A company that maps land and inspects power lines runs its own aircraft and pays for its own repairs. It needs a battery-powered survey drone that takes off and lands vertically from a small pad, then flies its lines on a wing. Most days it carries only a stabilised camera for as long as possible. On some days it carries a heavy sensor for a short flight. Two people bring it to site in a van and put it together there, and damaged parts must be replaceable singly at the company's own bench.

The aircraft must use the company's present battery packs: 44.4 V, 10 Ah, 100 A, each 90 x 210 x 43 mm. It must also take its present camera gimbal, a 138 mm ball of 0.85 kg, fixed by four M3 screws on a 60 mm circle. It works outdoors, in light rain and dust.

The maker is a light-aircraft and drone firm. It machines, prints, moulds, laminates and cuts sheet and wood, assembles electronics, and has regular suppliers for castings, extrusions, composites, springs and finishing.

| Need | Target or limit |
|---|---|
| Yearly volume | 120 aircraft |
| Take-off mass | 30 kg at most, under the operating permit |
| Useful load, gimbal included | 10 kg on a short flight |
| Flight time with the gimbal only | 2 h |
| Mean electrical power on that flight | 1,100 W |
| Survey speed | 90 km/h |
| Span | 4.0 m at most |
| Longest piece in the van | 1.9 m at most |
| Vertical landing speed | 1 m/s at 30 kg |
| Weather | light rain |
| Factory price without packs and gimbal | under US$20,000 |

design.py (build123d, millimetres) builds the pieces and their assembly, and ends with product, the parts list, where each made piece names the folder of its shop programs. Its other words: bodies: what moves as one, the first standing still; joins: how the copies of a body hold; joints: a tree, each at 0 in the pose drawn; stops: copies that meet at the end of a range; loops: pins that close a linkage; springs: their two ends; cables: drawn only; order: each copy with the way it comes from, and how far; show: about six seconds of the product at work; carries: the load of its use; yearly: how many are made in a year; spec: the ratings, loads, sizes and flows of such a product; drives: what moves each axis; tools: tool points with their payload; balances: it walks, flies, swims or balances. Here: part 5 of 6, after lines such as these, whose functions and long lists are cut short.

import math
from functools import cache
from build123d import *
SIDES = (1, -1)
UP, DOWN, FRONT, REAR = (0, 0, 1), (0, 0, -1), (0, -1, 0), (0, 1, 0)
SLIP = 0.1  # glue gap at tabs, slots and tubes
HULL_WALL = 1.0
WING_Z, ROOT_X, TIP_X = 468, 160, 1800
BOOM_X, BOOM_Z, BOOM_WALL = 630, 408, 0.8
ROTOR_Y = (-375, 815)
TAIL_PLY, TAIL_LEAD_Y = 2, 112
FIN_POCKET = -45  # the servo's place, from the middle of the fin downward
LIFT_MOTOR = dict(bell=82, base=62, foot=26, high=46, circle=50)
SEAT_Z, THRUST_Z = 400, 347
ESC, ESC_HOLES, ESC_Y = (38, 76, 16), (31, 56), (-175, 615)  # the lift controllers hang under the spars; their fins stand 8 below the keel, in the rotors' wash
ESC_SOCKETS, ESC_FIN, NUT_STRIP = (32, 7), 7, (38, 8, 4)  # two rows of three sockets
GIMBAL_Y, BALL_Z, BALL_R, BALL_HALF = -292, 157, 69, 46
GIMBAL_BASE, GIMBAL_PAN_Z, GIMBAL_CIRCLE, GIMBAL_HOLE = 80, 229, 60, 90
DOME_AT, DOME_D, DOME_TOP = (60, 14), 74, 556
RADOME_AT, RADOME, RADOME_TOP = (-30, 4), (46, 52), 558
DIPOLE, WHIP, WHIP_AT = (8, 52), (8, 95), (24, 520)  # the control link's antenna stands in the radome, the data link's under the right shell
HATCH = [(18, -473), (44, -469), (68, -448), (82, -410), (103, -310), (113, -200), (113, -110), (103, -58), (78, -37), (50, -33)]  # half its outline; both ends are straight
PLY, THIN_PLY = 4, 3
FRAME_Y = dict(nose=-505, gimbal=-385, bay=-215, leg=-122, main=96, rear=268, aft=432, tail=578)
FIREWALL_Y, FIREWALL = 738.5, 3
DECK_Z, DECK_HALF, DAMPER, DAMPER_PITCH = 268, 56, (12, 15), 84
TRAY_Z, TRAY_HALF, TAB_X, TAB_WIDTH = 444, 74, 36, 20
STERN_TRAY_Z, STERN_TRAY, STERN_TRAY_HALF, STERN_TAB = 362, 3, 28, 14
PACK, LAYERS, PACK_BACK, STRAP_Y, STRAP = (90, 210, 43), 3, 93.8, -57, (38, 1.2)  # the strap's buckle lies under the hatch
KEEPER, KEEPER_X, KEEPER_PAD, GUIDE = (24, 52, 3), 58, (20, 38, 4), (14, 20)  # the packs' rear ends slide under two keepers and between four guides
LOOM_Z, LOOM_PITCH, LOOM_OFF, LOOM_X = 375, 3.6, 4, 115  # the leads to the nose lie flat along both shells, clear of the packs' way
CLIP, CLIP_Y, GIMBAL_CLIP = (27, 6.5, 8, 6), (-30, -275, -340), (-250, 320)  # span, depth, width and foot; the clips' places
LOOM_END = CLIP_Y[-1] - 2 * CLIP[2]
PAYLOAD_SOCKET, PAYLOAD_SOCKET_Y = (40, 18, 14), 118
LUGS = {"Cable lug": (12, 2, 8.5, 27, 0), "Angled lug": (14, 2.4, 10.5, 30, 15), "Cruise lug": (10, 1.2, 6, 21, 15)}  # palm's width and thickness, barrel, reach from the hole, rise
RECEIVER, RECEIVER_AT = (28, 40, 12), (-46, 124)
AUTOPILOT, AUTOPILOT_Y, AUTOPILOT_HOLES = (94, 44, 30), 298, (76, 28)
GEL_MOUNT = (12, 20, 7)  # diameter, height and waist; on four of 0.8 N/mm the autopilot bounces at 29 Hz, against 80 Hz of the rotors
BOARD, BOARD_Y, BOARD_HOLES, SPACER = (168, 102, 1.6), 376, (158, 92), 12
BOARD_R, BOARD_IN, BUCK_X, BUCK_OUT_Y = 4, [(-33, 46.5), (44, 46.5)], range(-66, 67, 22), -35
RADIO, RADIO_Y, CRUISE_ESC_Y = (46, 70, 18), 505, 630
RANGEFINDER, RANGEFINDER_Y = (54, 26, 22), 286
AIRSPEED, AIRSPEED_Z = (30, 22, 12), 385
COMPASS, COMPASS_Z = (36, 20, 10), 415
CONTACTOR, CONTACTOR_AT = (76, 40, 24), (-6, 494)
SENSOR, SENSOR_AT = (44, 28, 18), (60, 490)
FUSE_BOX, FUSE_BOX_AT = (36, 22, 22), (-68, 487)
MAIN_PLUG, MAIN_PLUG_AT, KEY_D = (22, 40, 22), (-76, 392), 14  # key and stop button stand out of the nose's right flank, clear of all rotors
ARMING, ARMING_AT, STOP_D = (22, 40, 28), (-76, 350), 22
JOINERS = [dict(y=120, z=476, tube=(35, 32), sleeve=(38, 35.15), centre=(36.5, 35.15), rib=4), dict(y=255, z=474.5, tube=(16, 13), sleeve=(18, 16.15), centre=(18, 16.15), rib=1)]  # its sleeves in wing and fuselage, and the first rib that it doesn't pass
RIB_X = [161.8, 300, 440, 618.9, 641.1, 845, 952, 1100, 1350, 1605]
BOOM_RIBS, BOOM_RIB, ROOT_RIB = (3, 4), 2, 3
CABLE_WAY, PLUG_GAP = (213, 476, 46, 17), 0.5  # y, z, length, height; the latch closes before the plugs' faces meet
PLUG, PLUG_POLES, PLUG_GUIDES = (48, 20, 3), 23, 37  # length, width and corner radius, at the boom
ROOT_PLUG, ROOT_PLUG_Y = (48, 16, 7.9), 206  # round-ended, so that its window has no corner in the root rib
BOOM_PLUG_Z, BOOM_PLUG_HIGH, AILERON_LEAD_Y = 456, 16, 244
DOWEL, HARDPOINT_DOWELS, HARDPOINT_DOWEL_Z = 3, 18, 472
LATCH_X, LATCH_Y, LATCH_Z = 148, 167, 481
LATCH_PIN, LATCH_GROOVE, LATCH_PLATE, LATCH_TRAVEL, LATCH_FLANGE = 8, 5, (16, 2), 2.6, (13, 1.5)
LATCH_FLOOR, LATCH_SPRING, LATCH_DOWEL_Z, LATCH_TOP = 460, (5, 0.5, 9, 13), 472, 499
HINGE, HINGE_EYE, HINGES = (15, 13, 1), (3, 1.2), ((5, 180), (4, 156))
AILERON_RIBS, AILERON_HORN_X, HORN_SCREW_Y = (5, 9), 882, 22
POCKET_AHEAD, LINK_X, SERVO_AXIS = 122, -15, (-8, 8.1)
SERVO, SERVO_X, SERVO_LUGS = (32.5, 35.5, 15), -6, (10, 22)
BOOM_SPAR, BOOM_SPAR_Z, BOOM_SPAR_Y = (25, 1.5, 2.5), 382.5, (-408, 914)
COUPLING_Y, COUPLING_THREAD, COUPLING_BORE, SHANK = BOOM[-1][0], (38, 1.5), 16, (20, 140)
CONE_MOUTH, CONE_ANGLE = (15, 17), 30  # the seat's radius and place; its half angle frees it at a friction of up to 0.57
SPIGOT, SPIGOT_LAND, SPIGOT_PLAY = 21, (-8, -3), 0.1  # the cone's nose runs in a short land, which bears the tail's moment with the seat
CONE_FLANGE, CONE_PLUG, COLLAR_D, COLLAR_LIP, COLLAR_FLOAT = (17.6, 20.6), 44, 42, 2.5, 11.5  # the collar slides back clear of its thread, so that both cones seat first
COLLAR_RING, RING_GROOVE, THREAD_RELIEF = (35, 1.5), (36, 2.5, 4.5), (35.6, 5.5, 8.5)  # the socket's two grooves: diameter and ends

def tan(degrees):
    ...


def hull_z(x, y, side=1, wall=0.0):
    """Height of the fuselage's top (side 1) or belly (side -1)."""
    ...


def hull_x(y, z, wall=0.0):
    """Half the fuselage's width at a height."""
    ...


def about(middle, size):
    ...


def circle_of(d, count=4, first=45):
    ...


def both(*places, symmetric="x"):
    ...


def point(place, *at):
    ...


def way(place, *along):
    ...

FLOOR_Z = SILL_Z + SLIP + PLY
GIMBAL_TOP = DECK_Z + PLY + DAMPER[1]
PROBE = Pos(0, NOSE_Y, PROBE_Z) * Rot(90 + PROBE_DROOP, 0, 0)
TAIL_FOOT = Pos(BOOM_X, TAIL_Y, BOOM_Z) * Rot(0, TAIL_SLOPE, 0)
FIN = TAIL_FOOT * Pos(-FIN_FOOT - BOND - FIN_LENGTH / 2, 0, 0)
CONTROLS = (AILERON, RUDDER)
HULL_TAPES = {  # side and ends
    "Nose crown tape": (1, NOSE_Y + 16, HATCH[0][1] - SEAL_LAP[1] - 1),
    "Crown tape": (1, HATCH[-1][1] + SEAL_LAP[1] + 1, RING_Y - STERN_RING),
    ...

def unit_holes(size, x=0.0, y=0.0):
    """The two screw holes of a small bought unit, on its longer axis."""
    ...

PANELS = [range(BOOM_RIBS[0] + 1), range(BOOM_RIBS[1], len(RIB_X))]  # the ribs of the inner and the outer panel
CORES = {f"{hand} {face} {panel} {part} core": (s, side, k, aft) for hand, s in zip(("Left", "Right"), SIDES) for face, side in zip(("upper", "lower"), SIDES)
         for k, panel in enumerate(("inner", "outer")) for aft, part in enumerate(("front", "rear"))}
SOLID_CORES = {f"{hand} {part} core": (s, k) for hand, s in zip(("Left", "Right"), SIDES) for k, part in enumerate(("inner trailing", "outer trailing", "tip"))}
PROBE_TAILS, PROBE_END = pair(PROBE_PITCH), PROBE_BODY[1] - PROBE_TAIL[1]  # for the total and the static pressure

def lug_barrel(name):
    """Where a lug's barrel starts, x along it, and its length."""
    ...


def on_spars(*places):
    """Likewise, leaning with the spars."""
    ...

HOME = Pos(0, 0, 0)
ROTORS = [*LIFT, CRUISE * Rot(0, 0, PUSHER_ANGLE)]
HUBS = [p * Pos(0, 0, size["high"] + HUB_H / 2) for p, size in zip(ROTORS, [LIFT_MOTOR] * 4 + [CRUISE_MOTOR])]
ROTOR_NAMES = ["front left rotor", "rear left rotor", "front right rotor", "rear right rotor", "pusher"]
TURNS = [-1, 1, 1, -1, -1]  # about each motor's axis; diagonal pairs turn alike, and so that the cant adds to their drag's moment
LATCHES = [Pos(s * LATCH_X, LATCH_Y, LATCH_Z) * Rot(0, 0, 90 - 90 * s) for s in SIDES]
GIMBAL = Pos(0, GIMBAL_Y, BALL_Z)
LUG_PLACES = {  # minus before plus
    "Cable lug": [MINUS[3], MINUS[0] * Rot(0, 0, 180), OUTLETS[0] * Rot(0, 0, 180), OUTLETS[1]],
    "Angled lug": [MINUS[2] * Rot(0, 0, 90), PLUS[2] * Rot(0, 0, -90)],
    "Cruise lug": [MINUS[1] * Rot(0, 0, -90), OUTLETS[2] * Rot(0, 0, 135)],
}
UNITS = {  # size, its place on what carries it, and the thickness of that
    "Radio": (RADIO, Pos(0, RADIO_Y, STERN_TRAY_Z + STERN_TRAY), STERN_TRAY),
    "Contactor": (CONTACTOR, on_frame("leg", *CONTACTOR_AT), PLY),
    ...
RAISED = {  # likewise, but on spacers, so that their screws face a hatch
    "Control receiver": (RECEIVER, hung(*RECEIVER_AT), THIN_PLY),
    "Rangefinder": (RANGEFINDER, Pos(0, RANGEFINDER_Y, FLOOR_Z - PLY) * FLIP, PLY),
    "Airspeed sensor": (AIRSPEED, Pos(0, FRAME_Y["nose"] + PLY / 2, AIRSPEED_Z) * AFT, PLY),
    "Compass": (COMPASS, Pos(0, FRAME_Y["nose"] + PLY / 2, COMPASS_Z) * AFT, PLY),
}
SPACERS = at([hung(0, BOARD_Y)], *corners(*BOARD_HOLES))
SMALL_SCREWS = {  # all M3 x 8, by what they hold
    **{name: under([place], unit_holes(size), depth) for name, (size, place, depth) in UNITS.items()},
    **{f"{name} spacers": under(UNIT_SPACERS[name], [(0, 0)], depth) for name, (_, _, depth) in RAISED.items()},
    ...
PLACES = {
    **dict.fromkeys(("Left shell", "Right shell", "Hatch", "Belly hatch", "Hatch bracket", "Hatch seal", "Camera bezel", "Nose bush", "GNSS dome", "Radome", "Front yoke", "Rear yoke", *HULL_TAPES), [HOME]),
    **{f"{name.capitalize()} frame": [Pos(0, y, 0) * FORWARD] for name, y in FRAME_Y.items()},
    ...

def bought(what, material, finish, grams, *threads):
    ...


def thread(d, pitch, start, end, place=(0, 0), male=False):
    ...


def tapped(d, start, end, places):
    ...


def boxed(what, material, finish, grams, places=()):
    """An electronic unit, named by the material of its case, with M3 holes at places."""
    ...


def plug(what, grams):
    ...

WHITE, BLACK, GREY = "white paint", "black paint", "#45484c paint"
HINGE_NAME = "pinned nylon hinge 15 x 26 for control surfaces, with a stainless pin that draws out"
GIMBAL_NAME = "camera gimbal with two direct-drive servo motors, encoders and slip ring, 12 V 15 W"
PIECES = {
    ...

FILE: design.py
    "Fixed leaf": bought(HINGE_NAME, "PA6", "white plastic", 0.4),
    "Moving leaf": bought(HINGE_NAME, "PA6", "white plastic", 0.2),
    "Gimbal base": bought(GIMBAL_NAME, "aluminium", GREY, 210, *tapped(3, GIMBAL_TOP - BALL_Z, GIMBAL_TOP - BALL_Z - 8, circle_of(GIMBAL_CIRCLE))),
    "Gimbal yoke": bought(GIMBAL_NAME, "aluminium", "#d9dadc paint", 190),
    "Gimbal ball": bought(GIMBAL_NAME, "aluminium", "#d9dadc paint", 430),
    "Daylight window": bought(GIMBAL_NAME, "glass", "#141c28 plastic", 7),
    "Thermal window": bought(GIMBAL_NAME, "glass", "#2c2436 plastic", 5),
    "Camera window": bought("coated filter glass 64 x 1.5", "glass", "clear", 12),
    "Battery pack": bought("lithium-ion battery pack 12S 44.4 V 10 Ah, 100 A, with protection and thermistor", "PVC", "#2b3f66 plastic", 1730),  # cells in a PVC wrap
    "Battery strap": {**bought("webbing strap 38 mm with cam buckle", "fabric", "black fabric", 44), "flexible": True},
    "Autopilot": boxed("flight controller with inertial sensors, barometer and four separately fed servo outputs, 5 V 2.5 A", "aluminium", "#d9701a paint", 95),
    "Contactor": boxed("solid-state contactor and breaker with precharge, 60 V 300 A, 500 A for 10 s", "aluminium", BLACK, 120, unit_holes(CONTACTOR)),
    "Current sensor": boxed("Hall current sensor 60 V 500 A", "PA6", "black plastic", 35, unit_holes(SENSOR)),
    "Fuse box": boxed("two-way fuse box with two mini blade fuses 58 V 5 A", "PA6", "black plastic", 12, unit_holes(FUSE_BOX)),
    "Wing fuse": bought("MIDI bolt-down fuse 58 V 200 A", "copper", "tin", 8),
    "Cruise fuse": bought("MIDI bolt-down fuse 58 V 80 A", "copper", "tin", 7),
    "Compass": boxed("three-axis compass 5 V", "ABS", "black plastic", 8),
    "Control receiver": boxed("remote control receiver 2.4 GHz, 5 V", "ABS", "black plastic", 12),
    "Radio": boxed("video and telemetry radio 1.4 GHz, 12 V 8 W", "aluminium", GREY, 85, unit_holes(RADIO)),
    "Rangefinder": boxed("laser rangefinder 5 V 0.7 W", "ABS", "black plastic", 20),
    "Airspeed sensor": boxed("differential pressure sensor 5 V", "ABS", "black plastic", 8),
    "Main plug": boxed("sealed two-pole key switch, 60 V 10 A", "PA6", "black plastic", 30, unit_holes(MAIN_PLUG)),
    "Arming button": boxed("sealed latching stop button, pulled to arm, with buzzer, 60 V 2 A", "ABS", "red plastic", 25, unit_holes(ARMING)),
    "Payload socket": boxed("keyed payload socket, 12 V 2 A and data", "PA6", "black plastic", 10, unit_holes(PAYLOAD_SOCKET)),
    "GNSS receiver": bought("GNSS receiver, 5 V 0.5 W", "ABS", "black plastic", 30),
    "Radio antenna": bought("dipole whip antenna 1.4 GHz with M8 neck", "ABS", "black plastic", 8, thread(WHIP[0], 1.25, 0, 20, male=True)),
    "Antenna nut": bought("nylon hexagon nut M8, 5 high", "PA6", "black plastic", 0.5, thread(WHIP[0], 1.25, 0, 5)),
    "Control antenna": bought("sleeve dipole antenna 2.4 GHz", "ABS", "black plastic", 5),
    "Root socket": plug("blind-mate socket, its insert floating 1 mm, 2 x 200 A and 8 x 5 A", 24),
    "Root plug": plug("blind-mate plug with guide pins, 2 x 200 A and 8 x 5 A", 24),
    "Boom socket": plug("long blind-mate socket, its insert floating 1 mm, 2 x 200 A and 8 x 5 A", 30),
    "Boom plug": plug("blind-mate plug with guide pins and twin solder cups, 2 x 200 A and 8 x 5 A", 24),
    "Tail socket": plug("round three-pole spring contact socket, 5 A", 3),
    "Tail plug": plug("round three-pole spring contact plug, 5 A", 3),
    "Cable lug": bought("sleeved tubular cable lug M5 for 6 AWG", "copper", "tin", 6),
    "Angled lug": bought("sleeved, angled tubular cable lug M5 for 4 AWG", "copper", "tin", 10),
    "Cruise lug": bought("sleeved, angled tubular cable lug M5 for 10 AWG", "copper", "tin", 2.5),
    "Damper": bought("rubber buffer 12 x 15, M3 female at both ends", "rubber", "black rubber", 3, thread(3, 0.5, 0, 6.5), thread(3, 0.5, DAMPER[1], DAMPER[1] - 6.5)),
    "Gel mount": bought("silicone gel isolator 12 x 20, 0.8 N/mm, M3 female at both ends", "silicone", "#cfd8dc rubber", 2, thread(3, 0.5, 0, 5.5), thread(3, 0.5, GEL_MOUNT[1], GEL_MOUNT[1] - 5.5)),
    "Spacer": bought("hexagon spacer M3 x 12", "aluminium", "aluminium", 0.7, thread(3, 0.5, 0, SPACER)),
    "Thumb screw": bought("knurled thumb screw DIN 653 M3x8 with nylon locking patch", "stainless steel", "stainless steel", 2.6, thread(3, 0.5, 0, -8, male=True)),
    "Stop screw": bought("knurled thumb screw DIN 653 M3x16 with nylon locking patch", "stainless steel", "stainless steel", 3, thread(3, 0.5, 0, -16, male=True)),
    "Payload screw": bought("knurled thumb screw DIN 653 M3x12 with nylon locking patch", "stainless steel", "stainless steel", 2.8, thread(3, 0.5, 0, -12, male=True)),
    "Clevis pin": bought("grooved clevis pin 2 x 8", "stainless steel", "stainless steel", 0.3),
    **{name: {"bought": what} for name, what in {
        "Insert": "INSERT M3x4", "Small screw": "ISO7380 M3x8", "Bar screw": "ISO7380 M3x10", "Terminal screw": "ISO7380 M5x10", "Leg screw": "ISO7380 M4x40", "Boom screw": "ISO4762 M6x20",
        "Lift motor screw": "ISO4762 M4x12", "Cruise motor screw": "ISO4762 M4x10", "Propeller screw": "ISO4762 M3x20", "Antenna screw": "TAPPING 2.9x9.5",
        "Horn screw": "TAPPING 2.2x6.5", "Servo screw": "TAPPING 2.2x8", "Cover screw": "TAPPING 2.2x6.5", "Leg nut": "ISO10511 M4", "Latch nut": "ISO7040 M5",
        "Controller screw": "ISO4762 M3x35", "Fuse stud": "ISO4017 M5x10", "Stud nut": "ISO4032 M5", "Spar dowel": f"ISO2338 {DOWEL}x30", "Hardpoint dowel": f"ISO2338 {DOWEL}x24",
        "Latch washer": "ISO7089 M5", "Terminal washer": "DIN137 M5", "Latch dowel": "ISO2338 2x12", "Link pin": "ISO2338 2x8",
        "Probe screw": "ISO4026 M3x6", "Clevis clip": "DIN6799 1.5", "Collar ring": f"ORING {COLLAR_RING[0]}x{COLLAR_RING[1]}"}.items()},
}
PIECES["Coupling socket"]["threads"] = [thread(*COUPLING_THREAD, THREAD_RELIEF[2], CONE_MOUTH[1], male=True)]
PIECES["Coupling collar"]["threads"] = [thread(*COUPLING_THREAD, THREAD_RELIEF[1] + 1, CONE_FLANGE[1] - 4)]

def named(name, *numbers):
    """Copies of a piece by their numbers; without numbers, all of them."""
    return [f"{name}-{k}" for k in numbers or range(1, len(PLACES[name]) + 1)]


def share(name, k, among=2):
    """The copies of a piece that belong to the k-th of several like groups."""
    each = len(PLACES[name]) // among
    return named(name)[k * each:(k + 1) * each]


def small_screws(*keys):
    owners = [key for key, places in SMALL_SCREWS.items() for _ in places]
    return [copy for copy, owner in zip(named("Small screw"), owners) if owner in keys]


HANDS = ("Left", "Right")
PROPELLERS = ["Clockwise propeller-1", "Anticlockwise propeller-1", "Anticlockwise propeller-2", "Clockwise propeller-2", "Pusher propeller-1"]
MOTORS = [[*share("Lift stator", k, 4), *share("Lift bell", k, 4), *share("Lift winding", k, 4), *share("Lift bearing", k, 4)] for k in range(4)]
MOTORS.append(["Cruise stator-1", "Cruise bell-1", "Cruise winding-1", *named("Cruise bearing")])


class Flap:
    """The copies and places of one control surface with its servo and linkage."""

    def __init__(self, number):
        kind, k = divmod(number, 2)
        control, word = CONTROLS[kind], ("aileron", "ruddervator")[kind]
        self.name, self.side, self.range = f"{HANDS[k].lower()} {word}", SIDES[k], ([-28, 22], [-20, 28])[kind]
        self.surface, self.frame = f"{HANDS[k]} {word}-1", f"{HANDS[k]} servo frame-{kind + 1}"
        first = 2 * HINGES[0][0] * kind + HINGES[kind][0] * k
        self.fixed, self.moving, self.blocks = (named(piece)[first:first + HINGES[kind][0]] for piece in ("Fixed leaf", "Moving leaf", "Hinge block"))
        self.solid_cores = [f"{core}-1" for core in SOLID_CORES if core.startswith(HANDS[k]) and not kind]
        self.upper, self.lower = ((f"{HANDS[k]} upper skin-1", f"{HANDS[k]} lower skin-1"), (f"Fin outer skin-{k + 1}", f"{HANDS[k]} fin inner skin-1"))[kind]
        self.rail, self.web, self.tape = f"{word.capitalize()} rail-{k + 1}", f"{('Rear', 'Fin')[kind]} web-{k + 1}", (f"{HANDS[k]} wing tape-1", f"Fin tape-{k + 1}")[kind]
        self.upper_cores, self.lower_cores = ([f"{core}-1" for core in CORES if core.startswith(f"{HANDS[k]} {face}") and not kind] for face in ("upper", "lower"))
        self.horn, self.screw, self.link, self.case, self.arm, self.cover = (f"{piece}-{number + 1}" for piece in ("Horn", "Horn screw", "Link", "Servo case", "Servo arm", "Servo cover"))
        self.pin, self.clevis, self.clip = (f"{piece}-{number + 1}" for piece in ("Link pin", "Clevis pin", "Clevis clip"))
        self.servo_screws, self.cover_screws = share("Servo screw", number, 4), share("Cover screw", number, 4)
        self.base, self.hinge, self.pocket, self.servo, self.arm_pin, self.horn_pin = (both(getattr(control, p))[k] for p in ("base", "hinge", "pocket", "servo", "arm_pin", "horn_pin"))


FLAPS = [Flap(number) for number in range(4)]


# ---------------------------------------------------------------- what moves

RPM = 6  # degrees a second


def hinge(name, on, place, axis, **more):
    return {"name": name, "type": "hinge", "on": on, "moves": name, "at": point(place, 0, 0, 0), "axis": way(place, *axis), **more}


def drive(joint, by, rated, peak, speed):
    return {"joint": joint, "by": by, "rated": rated, "peak": peak, "speed": speed}


# Wings, booms, tail and hatches come off for transport, and stand here as part of the frame
BODIES, JOINTS, LOOPS, STOPS, SPRINGS, DRIVES = {"frame": ["Main frame-1"]}, [], [], [], [], []
for k, name in enumerate(ROTOR_NAMES):
    BODIES[name] = [MOTORS[k][1], PROPELLERS[k], *share("Propeller clamp", k, 5), *share("Propeller screw", k, 5)]
    JOINTS.append(hinge(name, "frame", ROTORS[k], (0, 0, TURNS[k])))
    DRIVES.append(drive(name, MOTORS[k][:2], *((2.5, 3.5, 6500 * RPM) if name == "pusher" else (2.7, 5, 6500 * RPM))))
for flap in FLAPS:
    servo, link = f"{flap.name} servo", f"{flap.name} link"
    BODIES |= {flap.name: [flap.surface, flap.horn, flap.screw, flap.pin, *flap.moving, *flap.blocks], servo: [flap.arm, flap.clevis, flap.clip], link: [flap.link]}
    JOINTS += [hinge(flap.name, "frame", flap.hinge, (1, 0, 0), range=flap.range), hinge(servo, "frame", flap.servo, (1, 0, 0)), hinge(link, servo, flap.arm_pin, (1, 0, 0))]
    LOOPS.append({"between": [link, flap.name], "at": point(flap.horn_pin, 0, 0, 0), "axis": way(flap.horn_pin, 1, 0, 0)})
    DRIVES.append(drive(flap.name, [flap.case, flap.arm], 1.5, 2.4, 375))  # the servo turns its arm; its drive is given at the surface, after the link
BODIES |= {"gimbal pan": ["Gimbal yoke-1"], "gimbal tilt": ["Gimbal ball-1", "Daylight window-1", "Thermal window-1"]}
JOINTS += [hinge("gimbal pan", "frame", GIMBAL * Pos(0, 0, GIMBAL_PAN_Z - BALL_Z), (0, 0, 1)), hinge("gimbal tilt", "gimbal pan", GIMBAL, (-1, 0, 0), range=[-20, 110])]
DRIVES += [drive("gimbal pan", ["Gimbal base-1", "Gimbal yoke-1"], 0.15, 0.3, 120), drive("gimbal tilt", ["Gimbal yoke-1", "Gimbal ball-1"], 0.1, 0.2, 120)]
for k, place in enumerate(LATCHES):
    name, slide = f"{HANDS[k].lower()} latch", f"Latch plate-{k + 1}"
    BODIES[name] = [slide, f"Latch button-{k + 1}"]
    JOINTS.append({"name": name, "type": "slide", "on": "frame", "moves": name, "at": point(place, 0, 0, 0), "axis": [0, 0, -1], "range": [0, LATCH_TRAVEL]})
    STOPS += [{"joint": name, "at": end, "between": [slide, share("Latch dowel", k)[0]]} for end in (0, LATCH_TRAVEL)]
    SPRINGS.append({"copy": f"Latch spring-{k + 1}", "from": ["frame", point(place, 0, 0, LATCH_FLOOR - LATCH_Z)], "to": [name, point(place, 0, 0, LATCH_FLOOR + LATCH_SPRING[2] - LATCH_Z)]})


def rotors(lift, cruise):
    return {**dict.fromkeys(ROTOR_NAMES[:4], 360 * lift), "pusher": 360 * cruise}


def steer(roll, pitch, pan, tilt):
    return {"left aileron": roll, "right aileron": -roll, "left ruddervator": pitch, "right ruddervator": pitch, "gimbal pan": pan, "gimbal tilt": tilt}


SHOW = [
    {"move": {**rotors(3, 0), **steer(0, 0, 0, 90)}, "seconds": 1.2, "steady": True},
    {"move": {**rotors(6, 2), **steer(0, 24, 0, 70)}, "seconds": 1.2, "steady": True},
    {"move": {**rotors(7, 5), **steer(22, -18, 70, 45)}, "seconds": 1.2, "steady": True},
    {"move": {**rotors(8, 8), **steer(-22, 20, -70, 45)}, "seconds": 1.4, "steady": True},
    {"move": {**rotors(11, 9), **steer(0, 0, 0, 0)}, "seconds": 1.2, "steady": True},
]


# ---------------------------------------------------------------- joins

JOINS = []


def join(how, one, *others):
    JOINS.extend([one, other, how] for other in others)


# Motor, propeller, boom and M3 machine screws carry a nylon locking patch, which their names leave out
FRAMES = [f"{name.capitalize()} frame-1" for name in FRAME_Y]
HULL_TAPE_COPIES = [f"{name}-1" for name in HULL_TAPES]
*BUS_INSERTS, NOSE_INSERT = named("Insert")[7:]
join("glue", "Floor-1", *named("Longeron"), "Main frame-1", "Rear frame-1", named("Nut strip")[-1], *named("Payload rail"))
join("glue", "Main frame-1", *named("Pack keeper"), *named("Pack guide"))
join("glue", "Camera bezel-1", "Belly hatch-1", "Camera window-1")
join("glue", "Rear centre sleeve-1", "Rear joiner-1")
join("glue", "Gimbal deck-1", "Gimbal frame-1", "Bay frame-1")
join("glue", "Avionics tray-1", "Main frame-1", "Rear frame-1", "Aft frame-1")
join("glue", "Leg frame-1", "Hatch bracket-1")
join("glue", "Aft frame-1", "Tray buffer-1")
join("glue", "Front yoke-1", "Leg frame-1", "Floor-1", *share("Leg nut", 0))
join("glue", "Rear yoke-1", "Tail frame-1", *share("Leg nut", 1))
join("glue", "Hatch-1", *named("Hatch tongue"))
join("glue", "Hatch seal-1", "Gimbal frame-1", "Leg frame-1")
join("glue", "GNSS dome-1", "GNSS receiver-1")
join("glue", "Radome-1", "Control antenna-1")
join("glue", "Bus block-1", *named("Fuse stud"))
join("press", "Hatch bracket-1", *named("Insert", 5, 6, 7))  # all inserts are melted in
join("press", "Bus block-1", *BUS_INSERTS)
join("press", "Nose bush-1", NOSE_INSERT)
for k, tube_of_leg in enumerate(named("Front leg") + named("Rear leg"), 1):
    join("press", f"Hatch tab-{k}", f"Insert-{k}")
    join("glue", tube_of_leg, f"Foot-{k}")
join("tie", "Battery strap-1", "Floor-1", *named("Battery pack")[-2:])  # drawn tight by its cam buckle
for pack, below in zip(named("Battery pack")[:-2], ["Floor-1", "Floor-1", *named("Battery pack")]):
    join("rests", pack, below)
for k, hand in enumerate(HANDS):
    one = k + 1
    ribs = [f"Wing rib {r + 1}-{one}" for r in range(len(RIB_X))]
    join("glue", f"Pack keeper-{one}", f"Keeper pad-{one}")
    join("glue", f"Longeron-{one}", *FRAMES[2:7])
    join("glue", f"{hand} shell-1", *FRAMES, "Stern ring-1", "Front yoke-1", "Rear yoke-1", "Nose bush-1", f"Stub rib-{one}", *share("Hatch tab", k))
    join("glue", f"{hand} shell-1", "Hatch seal-1", *HULL_TAPE_COPIES, *share("Loom clip", k))
    join("glue", f"Centre rib-{one}", "Main frame-1", "Rear frame-1", "Main centre sleeve-1", "Rear centre sleeve-1")
    join("glue", f"Stub rib-{one}", "Main centre sleeve-1", "Rear centre sleeve-1", f"Latch housing-{one}", f"Root socket-{one}")
    join("glue", f"{hand} leg fairing-1", f"Front leg-{one}")
    join("glue", f"Latch housing-{one}", *share("Latch dowel", k))
    join("glue", f"Latch plate-{one}", f"Latch button-{one}")
    join("press", f"Root plug-{one}", f"Root socket-{one}")  # both plugs are pushed into sprung contacts, and pull out again
    join("press", f"Boom plug-{one}", f"Boom socket-{one}")
    for web, panel in zip((f"Spar web-{one}", f"Outer spar web-{one}"), PANELS):
        join("glue", web, *(ribs[r] for r in panel), f"Spar block-{one}", f"Upper spar cap-{one}", f"Lower spar cap-{one}")
    join("glue", f"Main wing sleeve-{one}", *ribs[:JOINERS[0]["rib"]], *share("Sleeve collar", k))
    join("glue", f"Rear wing sleeve-{one}", *ribs[:JOINERS[1]["rib"]])
    join("glue", f"Rear web-{one}", *ribs[AILERON_RIBS[0] + 1:AILERON_RIBS[1]])
    join("glue", ribs[0], f"Root plug-{one}", share("Sleeve collar", k)[0])
    for r in BOOM_RIBS:
        join("glue", ribs[r], f"Front hardpoint-{one}", f"Rear hardpoint-{one}", f"Boom socket-{one}", f"Lead sleeve-{one}", f"Spar block-{one}", share("Sleeve collar", k)[1])
    for n, pin in enumerate(share("Hardpoint dowel", k)):
        join("glue", pin, f"{('Front', 'Rear')[n // 2]} hardpoint-{one}")
    for face in ("upper", "lower"):
        join("glue", f"{hand} {face} skin-1", *ribs, f"{face.capitalize()} spar cap-{one}")
    join("glue", f"{hand} upper skin-1", f"{hand} lower skin-1")
    join("glue", f"Boom spar-{one}", *(copy for piece in ("Boom post", "Boom former", "Tail carrier", "Motor seat", "Plug stand", "Nut strip") for copy in share(piece, k)))
    for pin, fitting in zip(share("Spar dowel", k), [*share("Boom post", k), *share("Tail carrier", k), *sorted(2 * share("Motor seat", k))]):
        join("glue", pin, fitting)
    join("glue", f"Plug stand-{one}", f"Boom plug-{one}")
    join("glue", f"Boom top-{one}", f"Boom belly-{one}")
    for shell in (f"Boom top-{one}", f"Boom belly-{one}"):
        join("glue", shell, *share("Boom former", k), f"Left boom tape-{one}", f"Right boom tape-{one}")
    join("glue", f"Coupling socket-{one}", *share("Tail carrier", k), f"Tail socket-{one}")
    join("glue", f"Coupling cone-{one}", f"Tail tube-{one}", f"Tail plug-{one}")
    join("glue", f"Tail pod-{one}", f"Tail tube-{one}", f"Fin spar-{one}")
    join("glue", f"Knuckle-{one}", f"Fin spar-{one}", "Tailplane spar-1")
    for piece in (f"Fin spar-{one}", f"Fin web-{one}", f"Fin outer skin-{one}", f"{hand} fin inner skin-1"):
        join("glue", piece, *share("Fin rib", k))
    join("glue", f"Fin outer skin-{one}", f"{hand} fin inner skin-1")
    join("glue", f"Tailplane skin-{one}", *named("Tailplane rib"), "Tailplane tape-1")
join("glue", "Left shell-1", "Right shell-1")  # all seams and sockets are bonded in jigs, with filled epoxy
join("glue", *named("Tailplane skin"))
join("glue", "Tailplane spar-1", *named("Tailplane rib"))
for flap in FLAPS:
    for fixed, moving, filler in zip(flap.fixed, flap.moving, flap.blocks):
        join("glue", fixed, flap.rail)
        join("glue", moving, flap.surface, filler)
        join("glue", filler, flap.surface)
    join("glue", flap.web, flap.upper, flap.lower, flap.rail)
    join("glue", flap.upper, flap.tape, flap.rail, *flap.upper_cores, *flap.solid_cores)
    join("glue", flap.lower, flap.tape, *flap.lower_cores, *flap.solid_cores)
    join("glue", flap.frame, flap.lower)
    join("glue", flap.horn, flap.pin, flap.surface)
    join("snap", flap.clip, flap.clevis)


# ---------------------------------------------------------------- order of assembly

def put(what, source=None, travel=40, **more):
    step = {"put": [what] if isinstance(what, str) else list(what), **more}
    return {**step, "from": list(source), "travel": travel} if source else step


def each(names, travel=20, local=UP):
    """Fasteners, each along its own axis."""
    return [put(copy, way(PLACES[piece][int(k) - 1], *local), travel) for copy in names for piece, k in [copy.rsplit("-", 1)]]


def group(name, steps, source=None, travel=40, **more):
    return [{"group": name, "steps": steps}, put(f"@{name}", source, travel, **more)]


def fitted(name):
    """A small unit and its two screws."""
    place = UNITS[name][1]
    return [put(f"{name}-1", way(place, *UP), 30), put(small_screws(name), way(place, *DOWN), 15)]


def raised(name):
    """A unit on its two spacers."""
    first, (up, down) = len(SPACERS) + 2 * list(RAISED).index(name), (way(RAISED[name][1], *toward) for toward in (UP, DOWN))
    return [put(named("Spacer", first + 1, first + 2), up, 15), put(small_screws(f"{name} spacers"), down, 15), put(f"{name}-1", up, 30), put(small_screws(name), up, 30)]


def yoke_steps(k):
    return group(f"yoke {k + 1}", [put(("Front yoke-1", "Rear yoke-1")[k]), put(share("Leg nut", k), FRONT, 12)], REAR)


def close_skins(flap):
    """Skins, control surface, servo and cover of a wing or a fin."""
    above, below, span = way(flap.base, *UP), way(flap.pocket, *DOWN), way(flap.pocket, -flap.side, 0, 0)
    along_link = Vector(point(flap.horn_pin, 0, 0, 0)) - flap.arm_pin.position
    surface_steps = [*group(f"{flap.name} horn", [put(flap.horn), put(flap.link, way(flap.hinge, *DOWN), 20), put(flap.pin, span, 10)]), put(flap.surface, way(flap.hinge, *UP), 20), *each([flap.screw])]
    surface_steps += [put(parts, way(flap.hinge, *DOWN), 25) for parts in (*zip(flap.fixed, flap.moving), flap.blocks)]
    return [
        put(flap.rail, way(flap.hinge, *REAR), 90),
        *group(f"{flap.name} lower skin", [put(flap.lower), put([flap.tape, flap.frame, *flap.lower_cores, *flap.solid_cores], above, 50)], way(flap.base, *DOWN), 70),
        *group(flap.name, surface_steps, path=[way(flap.hinge, 0, HINGE[1] - 1, 0), list(along_link * 1.1)]),
        *(group(f"{flap.name} upper skin", [put(flap.upper), put(flap.upper_cores, way(flap.base, *DOWN), 50)], above, 70) if flap.upper_cores else [put(flap.upper, above, 70)]),
        put([flap.case, flap.arm], below), put(flap.servo_screws, below),
        put(flap.clevis, path=[[9.6 * v for v in span], [40 * v for v in below]]), put(flap.clip, path=[way(flap.arm_pin, 0, -7, 0), [40 * v for v in below]]),
        put(flap.cover, below), put(flap.cover_screws, below),
    ]


def stub_steps(k):
    one, inward = k + 1, (-SIDES[k], 0, 0)
    return [put(f"Stub rib-{one}"), put(f"Latch housing-{one}", inward), put(f"Latch spring-{one}", UP), put(f"Latch plate-{one}", UP, 45), put(share("Latch dowel", k), inward, 20), put(f"Root socket-{one}", inward)]


def shell_steps(k):
    housing, inside = (("GNSS dome-1", "GNSS receiver-1"), ("Radome-1", "Control antenna-1"))[k]
    tabs_on = [step for t in (2 * k + 1, 2 * k + 2) for step in group(f"belly tab {t}", [put(f"Hatch tab-{t}"), *each([f"Insert-{t}"])], UP, 20)]
    own = [*each(["Radio antenna-1"], 100, DOWN), *each(["Antenna nut-1"], 100)] if k else [put(HULL_TAPE_COPIES, (-1, 0, 0), 20)]
    return [put(f"{HANDS[k]} shell-1"), *tabs_on, *own, *each(share("Loom clip", k)), *group(housing[:-2].lower(), [put(housing), put(inside, DOWN, 50)], UP, 60), *each(share("Antenna screw", k))]


def wing_steps(k):
    one, inward, outward = k + 1, (-SIDES[k], 0, 0), (SIDES[k], 0, 0)
    ribs, out_along_spar = [f"Wing rib {r + 1}-{one}" for r in range(len(RIB_X))], way(PLACES["Spar web"][k], 1, 0, 0)
    return [
        put(f"Spar web-{one}"), put(ribs[1:BOOM_RIBS[0]], UP, 60), put(ribs[0], inward), put(ribs[BOOM_RIBS[0]], out_along_spar), put(f"Spar block-{one}", out_along_spar),
        *group(f"outer spar {one}", [put(f"Outer spar web-{one}"), put(ribs[BOOM_RIBS[1] + 1:], UP, 60), put(ribs[BOOM_RIBS[1]], [-v for v in out_along_spar])], out_along_spar),
        put(f"Upper spar cap-{one}", UP), put(f"Lower spar cap-{one}", DOWN), put(share("Sleeve collar", k), FRONT, 200), put([f"Main wing sleeve-{one}", f"Rear wing sleeve-{one}"], inward, 490),
        put([f"Front hardpoint-{one}", f"Rear hardpoint-{one}", f"Boom socket-{one}"], DOWN, 60), put(share("Hardpoint dowel", k), outward), put(f"Lead sleeve-{one}", outward, 40),
        put([f"Root plug-{one}", f"Latch pin-{one}"], inward),
        put(f"Latch washer-{one}", outward, 15), put(f"Latch nut-{one}", outward, 15), put(f"Rear web-{one}", REAR, 100), *close_skins(FLAPS[k]),
    ]


def boom_steps(k):
    one, formers, carriers = k + 1, share("Boom former", k), share("Tail carrier", k)
    up, down, aside = (way(on_spars(HOME)[k], *toward) for toward in (UP, DOWN, (1, 0, 0)))
    return [
        put(f"Boom spar-{one}"), put(share("Boom post", k), FRONT, 720), put(formers[:2], FRONT, 330), put(formers[2:] + carriers, REAR, 400), put(share("Nut strip", k) + share("Motor seat", k), up),
        put(share("Spar dowel", k), aside), *group(f"plug {one}", [put(f"Plug stand-{one}"), put(f"Boom plug-{one}", UP, 20)], up),
        *group(f"socket {one}", [put(f"Coupling socket-{one}"), put(f"Tail socket-{one}", REAR, 50)], REAR, 80),
        *group(f"belly {one}", [put(f"Boom belly-{one}"), put([f"Left boom tape-{one}", f"Right boom tape-{one}"], UP, 20)], DOWN, 90), put(f"Boom top-{one}", UP, 90),
        put(named("Motor controller", 2 * k + 1, 2 * k + 2), down), put(share("Controller screw", k), down, 50),
        put(MOTORS[2 * k], up), put(MOTORS[2 * k + 1], up), put(share("Lift motor screw", k), down, 50), put(f"Collar ring-{one}", in_place="opened"),  # stretched over the thread
    ]


def tail_steps():
    steps_of_tail = [put("Tailplane spar-1"), put(named("Tailplane rib"), (1, 0, 0), 350), *group("tailplane's lower skin", [put("Tailplane skin-2"), put("Tailplane tape-1", UP, 20)], DOWN), put("Tailplane skin-1", UP)]
    for k, side in enumerate(SIDES):
        one, flap = k + 1, FLAPS[2 + k]
        down_fin = way(flap.base, side, 0, 0)
        fin = [put(f"Fin spar-{one}"), put(share("Fin rib", k), down_fin, 620), put(f"Fin web-{one}", REAR), *close_skins(flap)]
        stem = [put(f"Coupling cone-{one}"), put(f"Tail plug-{one}", FRONT), put(f"Coupling collar-{one}", REAR, 80), put(f"Tail tube-{one}", REAR, 60)]
        steps_of_tail += [put(f"Knuckle-{one}", (side, 0, 0)), *group(f"fin {one}", fin, down_fin), put(f"Tail pod-{one}", down_fin), *group(f"tail stem {one}", stem, FRONT, 140)]
    return steps_of_tail


BUS_STEPS = [
    put("Bus block-1"), *each(BUS_INSERTS), put(named("Bus bar") + named("Fuse stud"), DOWN), put(named("Bar screw"), DOWN), put([*named("Wing fuse"), "Cruise fuse-1"], DOWN),
    put([copy for name in LUGS for copy in named(name)], DOWN), put(named("Terminal washer"), DOWN), put(named("Terminal screw") + named("Stud nut"), DOWN),
    put("Bus cover-1", DOWN), put(small_screws("bus cover"), DOWN),
]
TRAY_STEPS = [
    put("Avionics tray-1"), *raised("Control receiver"), *group("bus", BUS_STEPS, DOWN), put(named("Gel mount") + named("Spacer", 1, 2, 3, 4), DOWN), put(small_screws("tray"), UP),
    put(["Autopilot-1", "Power board-1"], DOWN), put(small_screws("autopilot", "board"), DOWN),
]
DECK_STEPS = [put("Gimbal deck-1"), put(named("Damper"), UP), put(small_screws("deck"), DOWN), put("Gimbal plate-1", UP), put(small_screws("plate"), UP)]
STERN_STEPS = [put("Stern tray-1"), *fitted("Radio"), put("Motor controller-5", UP), put(small_screws("cruise controller"), UP)]
CRUISE_STEPS = [put("Firewall-1"), put(MOTORS[4], REAR), put(named("Cruise motor screw"), FRONT)]
LEG_FRAME_STEPS = [
    put("Leg frame-1"), *yoke_steps(0), *fitted("Contactor"), *fitted("Current sensor"), *fitted("Fuse box"), *group("hatch bracket", [put("Hatch bracket-1"), *each(named("Insert", 5, 6, 7))], REAR),
]
ORDER = [
    put("Main frame-1"), put(named("Pack keeper"), DOWN), put(named("Keeper pad"), DOWN, 10), put(named("Pack guide"), FRONT, 10),
    put(named("Longeron"), FRONT, 360), put(named("Centre rib"), REAR, 200), put("Rear frame-1", REAR, 200),
    *group("leg frame", LEG_FRAME_STEPS, FRONT, 160), put("Bay frame-1", FRONT), put("Floor-1", FRONT, 560), put(named("Nut strip")[-1], DOWN, 70), *raised("Rangefinder"),
    put(named("Payload rail"), UP, 20), *fitted("Payload socket"),
    *group("gimbal deck", DECK_STEPS, FRONT), *group("gimbal frame", [put("Gimbal frame-1"), *fitted("Main plug"), *fitted("Arming button")], FRONT), put("Hatch seal-1", UP, 130),
    *group("avionics", TRAY_STEPS, REAR, 350), put("Aft frame-1", REAR), put("Tray buffer-1", REAR, 10),
    put(["Main centre sleeve-1", "Rear centre sleeve-1"], (1, 0, 0), 300), *group("left stub", stub_steps(0), (1, 0, 0)), *group("right stub", stub_steps(1), (-1, 0, 0)),
    *group("left shell", shell_steps(0), (1, 0, 0), 170), *group("nose frame", [put("Nose frame-1"), *raised("Airspeed sensor"), *raised("Compass")], (-1, 0, 0), 80),
    *group("tail frame", [put("Tail frame-1"), *yoke_steps(1)], (-1, 0, 0), 90), put("Stern ring-1", (-1, 0, 0), 70),
    *group("nose bush", [put("Nose bush-1"), *each([NOSE_INSERT])], (-1, 0, 0), 70),
    *group("right shell", shell_steps(1), (-1, 0, 0), 170), put(named("Latch button"), UP),
    *each(["Pitot probe-1", "Probe screw-1"], 40),  # the hoses are pushed on outside the nose, and go in ahead of the probe
    *each(named("Front leg") + named("Rear leg"), 80, DOWN),
    put(share("Leg screw", 0), path=[[0, 310, 0], [0, 0, -80]]), put(share("Leg screw", 1), REAR, 190),  # a straight driver reaches them from the belly hatch and through the stern
    *each(["Left leg fairing-1", "Right leg fairing-1"], 330, DOWN), *each(named("Foot"), 30, DOWN),
    *group("stern tray", STERN_STEPS, REAR, 320), *group("cruise drive", CRUISE_STEPS, REAR), put(small_screws("firewall"), REAR, 90),
    put(["Gimbal base-1", "Gimbal yoke-1", "Gimbal ball-1", "Daylight window-1", "Thermal window-1"], DOWN, 90), put(small_screws("gimbal"), UP, 250),
    put("Payload tray-1", DOWN, 90), put(named("Payload screw"), DOWN, 90),
    *group("belly hatch", [put("Belly hatch-1"), put("Camera bezel-1", UP, 20), put("Camera window-1", UP, 20)], DOWN), *each(named("Thumb screw", 1, 2, 3, 4)), put(["Main joiner-1", "Rear joiner-1"], (1, 0, 0), 820),
]
for k, hand in enumerate(HANDS):
    pressed = dict.fromkeys(BODIES[f"{hand.lower()} latch"], [0, 0, -LATCH_TRAVEL])
    ORDER += [*group(f"{hand.lower()} wing", wing_steps(k), (SIDES[k], 0, 0), 490, aside=pressed), *group(f"{hand.lower()} boom", boom_steps(k), DOWN, 60), put(share("Boom screw", k), UP, 70)]
ORDER += group("tail", tail_steps(), REAR)  # both cones are seated with the collars slid back; these are then screwed home by hand
for k, hub in enumerate(HUBS):
    ORDER += [put(step, way(hub, *UP)) for step in (PROPELLERS[k], share("Propeller clamp", k, 5), share("Propeller screw", k, 5))]
for k, pack in enumerate(named("Battery pack")):  # out from under the keeper, past its neighbour, to the middle, from under the contactor, and up
    ORDER.append(put(pack, path=[[0, -KEEPER[1] - 3, 0], [0, 0, 2], [0, KEEPER[1] + 1 - PACK[1], 0], [-SIDES[k % 2] * PACK[0] / 2, 0, 0], [0, -50, 0], [0, 0, 260]]))
ORDER += [
    put(named("Battery strap"), in_place="threaded"), put("Pack stop-1", path=[[0, 0, 3], [0, -70, 0], [0, 0, 260]]), put(named("Stop screw"), UP, 260),
    *group("hatch", [put("Hatch-1"), put(named("Hatch tongue"), DOWN)], (0, 1, 0.9), 60, turn={"at": [0, HATCH[0][1] - 1, hull_z(0, HATCH[0][1])], "axis": [1, 0, 0], "angle": 20}),
    *each(named("Thumb screw", 5, 6, 7)),
]


# ---------------------------------------------------------------- cables

def cable(d, colour, *stops):
    """A cable in straight runs between stops, round each corner on a radius of four diameters where the runs allow."""
    stops = [Vector(p) for p in stops]
    runs = [b - a for a, b in zip(stops, stops[1:])]
    wants = [0, *(4 * d * tan(a.get_angle(b) / 2) for a, b in zip(runs, runs[1:])), 0]
    room = [min(1, run.length / max(a + b, 1)) for run, a, b in zip(runs, wants, wants[1:])]
    reach = [want * min(room[max(k - 1, 0):k + 1]) for k, want in enumerate(wants)]
    through = []
    for start, run, a, b in zip(stops, runs, reach, reach[1:]):
        heading = run.normalized()
        through += [["frame", list(start + heading * s), list(heading)] for s in ((a, run.length - b) if run.length - a - b > 2 else (a if start is stops[0] else run.length - b,))]
    return {"d": d, "finish": f"{colour} rubber", "through": through}


def cores(colours, *stops):
    """A lead of several cores, which lie side by side along the way of one cable."""
    lines, aside, last = [[] for _ in colours], None, None
    for body, place, heading in cable(LEAD, "", *stops)["through"]:
        heading = Vector(heading)
        aside = Plane(place, z_dir=heading).x_dir if last is None else aside - (last + heading) * (aside.dot(heading) / (1 + last.dot(heading)))
        last = heading
        for line, (u, v) in zip(lines, circle_of(LEAD - CORE, len(colours))):
            line.append([body, point(Plane(place, aside, heading).location, u, v, 0), list(heading)])
    return [{"d": CORE, "finish": f"{colour} rubber", "through": line} for colour, line in zip(colours, lines)]


def lug_end(name, k, beyond=0):
    barrel, length = lug_barrel(name)
    return point(LUG_PLACES[name][k] * barrel, length + beyond, 0, 0)


def handed(side, *stops):
    return [(side * x, y, z) for x, y, z in stops]


def in_boom(k, *stops):
    """Stops in a boom, x outboard, leaning with its spar."""
    return [point(on_spars(HOME)[k], *stop) for stop in handed(SIDES[k], *stops)]


def on_board(x, y, rise=0):
    return point(PLACES["Power board"][0], x, y, BOARD[2] + rise)


def loom_z(slot):
    return LOOM_Z + slot * LOOM_PITCH


def on_wall(side, *places):
    """Stops at (y, z), just off a shell's inside."""
    return handed(side, *((hull_x(y, z, HULL_WALL) - LOOM_OFF, y, z) for y, z in places))


def in_loom(side, slot, start, end):
    """Along a shell, through the clips and the frames' notches between two places."""
    guides = sorted([*CLIP_Y, LOOM_END, *(FRAME_Y[name] for name in ("leg", "bay", "gimbal"))], reverse=True)
    return on_wall(side, *((y, loom_z(slot)) for y in guides if end <= y <= start))


def beside_packs(side, slot, end):
    """From the avionics bay through the main frame, and forward in the loom."""
    return [*handed(side, *((x, y, loom_z(slot)) for x, y in ((60, 256), (LOOM_X, 200), (LOOM_X, 80)))), *in_loom(side, slot, 0, end)]


def down_to_loom(side, slot, y):
    """From above the packs' way, down the shell ahead of the leg frame."""
    return on_wall(side, (y, 455), (y, 420), (y, loom_z(slot)))


def to_gimbal(side):
    """Down the shell, and in under the gimbal's plate."""
    y, z = GIMBAL_CLIP
    level = GIMBAL_TOP - DAMPER[1] / 2
    return [*on_wall(side, (y, loom_z(-3)), (y, z + 14), (y, z - 14), (y - 8, level)), *handed(side, (70, GIMBAL_Y, level), (GIMBAL_BASE / 2, GIMBAL_Y, level))]


AWG4, AWG6, AWG8, AWG10, MULTICORE, LEAD, CORE = 10, 8, 6.3, 5, 4, 3, 1.3
SUPPLY, SIGNAL = ("red", "black"), ("red", "black", "white")
PACK_Y, (INNER_X, OUTER_X) = PACK_BACK - PACK[1], about((PACK[0] + 0.5) / 2, 28)
LOWER_Z, MIDDLE_Z, UPPER_Z = (FLOOR_Z + (level + 1) * PACK[2] - 18 for level in range(LAYERS))
JUNCTION_Y, SWITCH_Y = (FRAME_Y[name] - PLY / 2 for name in ("leg", "gimbal"))
CONTACTOR_Y, SENSOR_Y = JUNCTION_Y - CONTACTOR[2], JUNCTION_Y - SENSOR[2]
CONTACTOR_Z, SENSOR_Z, FUSE_BOX_Z = (z - size[1] / 2 for size, (_, z) in ((CONTACTOR, CONTACTOR_AT), (SENSOR, SENSOR_AT), (FUSE_BOX, FUSE_BOX_AT)))
SWITCH_X = MAIN_PLUG_AT[0] + MAIN_PLUG[0] / 2
PILOT_FRONT, PILOT_BACK = about(AUTOPILOT_Y, AUTOPILOT[1])
PILOT_X, PILOT_Z = AUTOPILOT[0] / 2, TRAY_Z - GEL_MOUNT[1] - AUTOPILOT[2]
ESC_X, ESC_PITCH, ESC_Z = ESC_SOCKETS[0] / 2, ESC_SOCKETS[1], BOOM_SPAR_Z - BOOM_SPAR[0] / 2
STERN_Z = STERN_TRAY_Z + STERN_TRAY + ESC[2] - ESC_FIN  # of the cruise controller's sockets
SOCKET_X, PLUG_X, WAY_Y, WAY_Z = ROOT_X - 14.8, ROOT_X + 14.2 + PLUG_GAP, *CABLE_WAY[:2]
RADIO_TOP, NOSE_UNIT_Y = (RADIO_Y - 27, STERN_TRAY_Z + STERN_TRAY + RADIO[2]), FRAME_Y["nose"] + PLY / 2 + SPACER
RECEIVER_Z = TRAY_Z - SPACER - RECEIVER[2] / 2
PACK_LEADS = [  # each pack's own plus to the contactor and minus to the current sensor: colour, plug, the way's y, and its end
    ("red", (INNER_X, UPPER_Z), -141, (24, -141, CONTACTOR_Z)), ("black", (OUTER_X, UPPER_Z), -137, (62, -137, SENSOR_Z)),
    ("red", (-OUTER_X, UPPER_Z), -141, (-36, -141, CONTACTOR_Z)), ("black", (-INNER_X, UPPER_Z), -157, (46, SENSOR_Y, 481)),
    ("red", (INNER_X, MIDDLE_Z), -167, (22, CONTACTOR_Y, 484)), ("black", (OUTER_X, MIDDLE_Z), -167, (74, SENSOR_Y, 482)),
    ("red", (-OUTER_X, MIDDLE_Z), -167, (-34, CONTACTOR_Y, 484)), ("black", (-INNER_X, MIDDLE_Z), -175, (60, SENSOR_Y, 484)),
    ("red", (INNER_X, LOWER_Z), -183, (22, CONTACTOR_Y, 500)), ("black", (OUTER_X, LOWER_Z), -183, (74, SENSOR_Y, 496)),
    ("red", (-OUTER_X, LOWER_Z), -183, (-34, CONTACTOR_Y, 500)), ("black", (-INNER_X, LOWER_Z), -191, (60, SENSOR_Y, 497)),
]


def over_packs(x):
    """Plus and minus run side by side, so that their fields cancel."""
    return (x, -60, 440), (x, 0, 430.5), (x, 95, 430.5)


def to_switch(at, u, v):
    """Into a switch's back, through the gimbal frame."""
    return [(at[0] + u, y, at[1] + v) for y in (SWITCH_Y + 14, SWITCH_Y)]


def to_payload(side):
    """Round the payload's room, to its socket."""
    z = FLOOR_Z + PAYLOAD_SOCKET[2] / 2
    return handed(side, (64, 275, 320), (64, 240, z), (64, PAYLOAD_SOCKET_Y, z), (PAYLOAD_SOCKET[0] / 2, PAYLOAD_SOCKET_Y, z))


CABLES = [
    *(cable(AWG8, colour, (x, PACK_Y, z), (x, y, z), *[(end[0], y, end[2])] * (end[1] != y), end) for colour, (x, z), y, end in PACK_LEADS),
    cable(AWG4, "red", (-10, -134, CONTACTOR_Z), (-10, -134, 440), *over_packs(-10), lug_end("Angled lug", 1, 30), lug_end("Angled lug", 1)),
    cable(AWG4, "black", (44, -135, SENSOR_Z), (44, -135, 440), *over_packs(0.5), lug_end("Angled lug", 0, 16), lug_end("Angled lug", 0)),
    *(cable(AWG10, colour, lug_end("Cruise lug", k), lug_end("Cruise lug", k, first), (x, y, z), (x, 330, 396), (x, 410, 396), (end_x, 500, 400), (-ESC_X, 590, level),
            (-ESC_X, CRUISE_ESC_Y + dy, level), (-ESC_X, CRUISE_ESC_Y + dy, STERN_Z))
      for k, colour, first, x, y, z, end_x, dy, level in ((0, "black", 20, -56, 266, 414, -30, ESC_PITCH, 406), (1, "red", 16, 56, 284, 408, -22, -ESC_PITCH, 394))),
    cable(LEAD, "red", *((x, JUNCTION_Y - 11, FUSE_BOX_AT[1]) for x in (CONTACTOR_AT[0] - CONTACTOR[0] / 2, FUSE_BOX_AT[0] + FUSE_BOX[0] / 2))),
    cable(LEAD, "black", (42, SENSOR_Y, 499), (42, -156, 499), (42, -156, 519), (-60, -156, 519), (-60, -156, 492), (-60, JUNCTION_Y - FUSE_BOX[2], 492)),
    *(core for k, (x, y) in enumerate(BOARD_IN) for lead in (
        ((-72 - 6 * k, -141 + 6 * k, FUSE_BOX_Z), (-72 - 6 * k, -141 + 6 * k, 464), *down_to_loom(-1, 3 - k, -141 + 6 * k), *in_loom(-1, 3 - k, -200, LOOM_END), *to_switch(MAIN_PLUG_AT, -2.5, 3.5 - 7 * k)),
        (on_board(x, y), on_board(x, y, 56 + 4 * k), (-60, 290, loom_z(-k)), *beside_packs(-1, -k, LOOM_END), *to_switch(MAIN_PLUG_AT, 2.5, 3.5 - 7 * k)),
    ) for core in cores(SUPPLY, *lead)),
    *cores(SUPPLY, *((x, SWITCH_Y - 11, z) for x, z in ((SWITCH_X, 378), (SWITCH_X + 8, 378), (SWITCH_X + 8, 364), (SWITCH_X, 364)))),
    *cores(SUPPLY, (-24, -129, CONTACTOR_Z), (-24, -129, 460), *down_to_loom(-1, 1, -129), *in_loom(-1, 1, -200, LOOM_END), *to_switch(ARMING_AT, -2.5, 3)),

    *cores(SIGNAL, (-28, 284, PILOT_Z), (-28, 284, loom_z(-2)), *beside_packs(-1, -2, LOOM_END), *to_switch(ARMING_AT, 2.5, -3)),
    *(core for x in BUCK_X[:-1] for core in cores(SUPPLY, on_board(x, BUCK_OUT_Y), on_board(x, BUCK_OUT_Y, 18), on_board(0.6 * x, PILOT_BACK - BOARD_Y, 18))),
    *cores(SUPPLY, on_board(BUCK_X[-1], BUCK_OUT_Y), on_board(BUCK_X[-1], BUCK_OUT_Y, 32), (-24, 440, 410), (10, RADIO_TOP[0], 410), (10, *RADIO_TOP)),
    *cores(SUPPLY, on_board(BUCK_X[-1], BUCK_OUT_Y), on_board(BUCK_X[-1], BUCK_OUT_Y, 66), (-60, 290, loom_z(-3)), *beside_packs(-1, -3, FRAME_Y["bay"]), *to_gimbal(-1)),
    *cores(SIGNAL, (30, 296, PILOT_Z), (30, 296, loom_z(-3)), *beside_packs(1, -3, FRAME_Y["bay"]), *to_gimbal(1)),
    *cores(SUPPLY, on_board(BUCK_X[-1], BUCK_OUT_Y), on_board(BUCK_X[-1], BUCK_OUT_Y, 90), *to_payload(-1)),
    *cores(SIGNAL, (24, 304, PILOT_Z), (24, 304, 345), *to_payload(1)),
    *(core for x, slot, size, z in ((12, 0, AIRSPEED, AIRSPEED_Z), (18, 1, COMPASS, COMPASS_Z)) for core in cores(
        SIGNAL, (x, 290 - 6 * slot, PILOT_Z), (x, 290 - 6 * slot, loom_z(slot)), *beside_packs(1, slot, FRAME_Y["gimbal"]), *on_wall(1, (-410, loom_z(slot))), (0, -450, z), (0, NOSE_UNIT_Y + size[2], z))),
    *cores(SIGNAL, (34, PILOT_FRONT, 403), (60, 252, 403), (LOOM_X, 200, 403), (LOOM_X, 60, 403), (LOOM_X, 30, 450), (*DOME_AT, 480), (*DOME_AT, DOME_TOP - 20 - SLIP)),
    *cores(SIGNAL, (24, PILOT_FRONT, 400), (24, 262, 400), *beside_packs(1, 3, FRAME_Y["leg"]), *down_to_loom(1, 3, -137)[::-1], (100, -135, SENSOR_AT[1]), (SENSOR_AT[0] + SENSOR[0] / 2, -135, SENSOR_AT[1])),
    *cores(SIGNAL, (-28, PILOT_FRONT, 403), (RECEIVER_AT[0], 250, 402), (*RECEIVER_AT, 402), (*RECEIVER_AT, RECEIVER_Z - RECEIVER[2] / 2)),
    cable(LEAD, "black", (RECEIVER_AT[0] + 8, RECEIVER_AT[1] - RECEIVER[1] / 2, 429), (*RADOME_AT, 429), tuple(PLACES["Control antenna"][0].position)),
    cable(LEAD, "black", (-RADIO[0] / 2, RADIO_Y, 374), (-44, RADIO_Y, 374), (-44, RADIO_Y, 330), *(point(PLACES["Radio antenna"][0], 0, 0, z) for z in (-34, -14))),
    *cores(SIGNAL, (-10, PILOT_BACK, 404), (-10, RADIO_TOP[0] + 8, 404), (-10, RADIO_TOP[0] + 8, RADIO_TOP[1])),
    *cores(SIGNAL, (22, PILOT_BACK, 404), (22, 450, 404), (-ESC_X, 590, 400), (-ESC_X, CRUISE_ESC_Y, 400), (-ESC_X, CRUISE_ESC_Y, STERN_Z)),
    *cores(SIGNAL, (0, RANGEFINDER_Y + RANGEFINDER[1] / 2, 266), (0, PILOT_BACK - 6, 266), (0, PILOT_BACK - 6, PILOT_Z)),
    *(cable(LEAD, "clear", point(PROBE, x, 0, PROBE_END), point(PROBE, x, 0, PROBE_END - 20), (x, -525, 340), (x, -430, 325), (x, -430, 353), (x, NOSE_UNIT_Y + AIRSPEED[2] / 2, 353),
            (x, NOSE_UNIT_Y + AIRSPEED[2] / 2, AIRSPEED_Z - AIRSPEED[1] / 2)) for x, _ in PROBE_TAILS),  # the loop lets the probe out of the nose
    *(cable(AWG10, "black", (ESC_X, CRUISE_ESC_Y + n * ESC_PITCH, STERN_Z), (ESC_X, CRUISE_ESC_Y + n * ESC_PITCH, 396 - 5.5 * n), (20 + u, 675, 394 - 5.5 * n), (22 + u, 716, THRUST_Z + v), (22 + u, FIREWALL_Y + FIREWALL / 2, THRUST_Z + v))
      for n, (u, v) in zip((0, -1, 1), circle_of(6, 3, 0))),
]
for k, side in enumerate(SIDES):
    pocket, fin, boom_x, plug_z = FLAPS[k].pocket, FLAPS[2 + k].pocket, BOOM_X - PLUG[1] / 2, BOOM_PLUG_Z - BOOM_PLUG_HIGH
    servo_end = [(x, 0, SERVO_AXIS[1]) for x in (SERVO_X + SERVO[0] + 14, SERVO_X + SERVO[0])]
    CABLES += [
        cable(MULTICORE, "grey", *handed(side, (PILOT_X, 296, 413), (72, 294, 413), (72, 250, 413), (104, ROOT_PLUG_Y, 413), (104, ROOT_PLUG_Y, WAY_Z), (SOCKET_X, ROOT_PLUG_Y, WAY_Z))),
        cable(MULTICORE, "grey", *handed(side, (PLUG_X, ROOT_PLUG_Y, WAY_Z), (260, WAY_Y, WAY_Z), (boom_x, WAY_Y, WAY_Z))),
        *cores(SIGNAL, *handed(side, (PLUG_X, ROOT_PLUG_Y + 4, WAY_Z + 6), (215, WAY_Y + 12, WAY_Z + 7), (260, WAY_Y + 19, WAY_Z + 4), (460, WAY_Y + 19, WAY_Z), (560, AILERON_LEAD_Y, WAY_Z), (RIB_X[5] + 6, AILERON_LEAD_Y, WAY_Z)),
               *(point(pocket, side * x, y, z) for x, y, z in ((-34, -38, 10), (servo_end[0][0], -38, 10), *servo_end))),
        *cores(SIGNAL, *handed(side, (BOOM_X, WAY_Y + 4, plug_z), (BOOM_X, WAY_Y + 4, 424), (BOOM_X, 240, 424), (BOOM_X + 22, 270, 412)),
               *in_boom(k, (22, 740, BOOM_Z), (35, 796, BOOM_Z), (35, 832, BOOM_Z), (18, 851, BOOM_Z), (0, 851, BOOM_Z), (0, COUPLING_Y + SPIGOT_LAND[0] - 16, BOOM_Z))),
        *cores(SIGNAL, *handed(side, (BOOM_X, COUPLING_Y + SPIGOT_LAND[0] + 16, BOOM_Z), point(TAIL_FOOT, 0, TAIL_LEAD_Y, 0), point(FIN, FIN_POCKET + 60, TAIL_LEAD_Y, 0)), point(fin, side * servo_end[1][0], 0, SERVO_AXIS[1])),
    ]
    for pole, (colour, root_y, y) in enumerate(zip(("black", "red"), about(ROOT_PLUG_Y, PLUG_POLES), about(WAY_Y, PLUG_POLES))):
        end = lug_end("Cable lug", 2 * pole + k)
        CABLES += [cable(AWG6, colour, end, *handed(side, (104, *end[1:]), (104, root_y, WAY_Z), (SOCKET_X, root_y, WAY_Z))),
                   cable(AWG6, colour, *handed(side, (PLUG_X, root_y, WAY_Z), (260, y, WAY_Z), (boom_x, y, WAY_Z)))]
    for esc, rotor, toward in zip(ESC_Y, ROTOR_Y, (-1, 1)):
        for n, colour in zip((-1, 0, 1), ("black", None, "red")):
            start, socket, level, x = WAY_Y + n * PLUG_POLES / 2, esc + n * toward * ESC_PITCH, 410.5 + 2.8 * n * toward, (-ESC_X if colour else -22.5)
            stops = [*handed(side, (BOOM_X + 3.5 * toward * abs(n), start, plug_z), (BOOM_X + 3.5 * toward * abs(n), start, level if colour else 420), (BOOM_X + 3.5 * toward * abs(n), WAY_Y + 34 * toward, level if colour else 420)),
                     *in_boom(k, (x, WAY_Y + 62 * toward, level), (x, esc - 30 * toward, level), (-ESC_X, esc + n * ESC_PITCH, level), (-ESC_X, esc + n * ESC_PITCH, ESC_Z))]
            CABLES += [cable(AWG10, colour, *stops)] if colour else cores(SIGNAL, *stops)
            x = 10 + 6 * n
            CABLES.append(cable(AWG10, "black", *in_boom(k, (ESC_X, socket, ESC_Z), (ESC_X, socket, 410), (x, esc + 50 * toward, 410), (x, rotor - toward * math.sqrt((LIFT_MOTOR["base"] / 2) ** 2 - x * x), 410))))

product = {
    "name": "Fixed-wing VTOL survey drone",
    "yearly": 120,
    "pieces": PIECES,
    "bodies": BODIES,
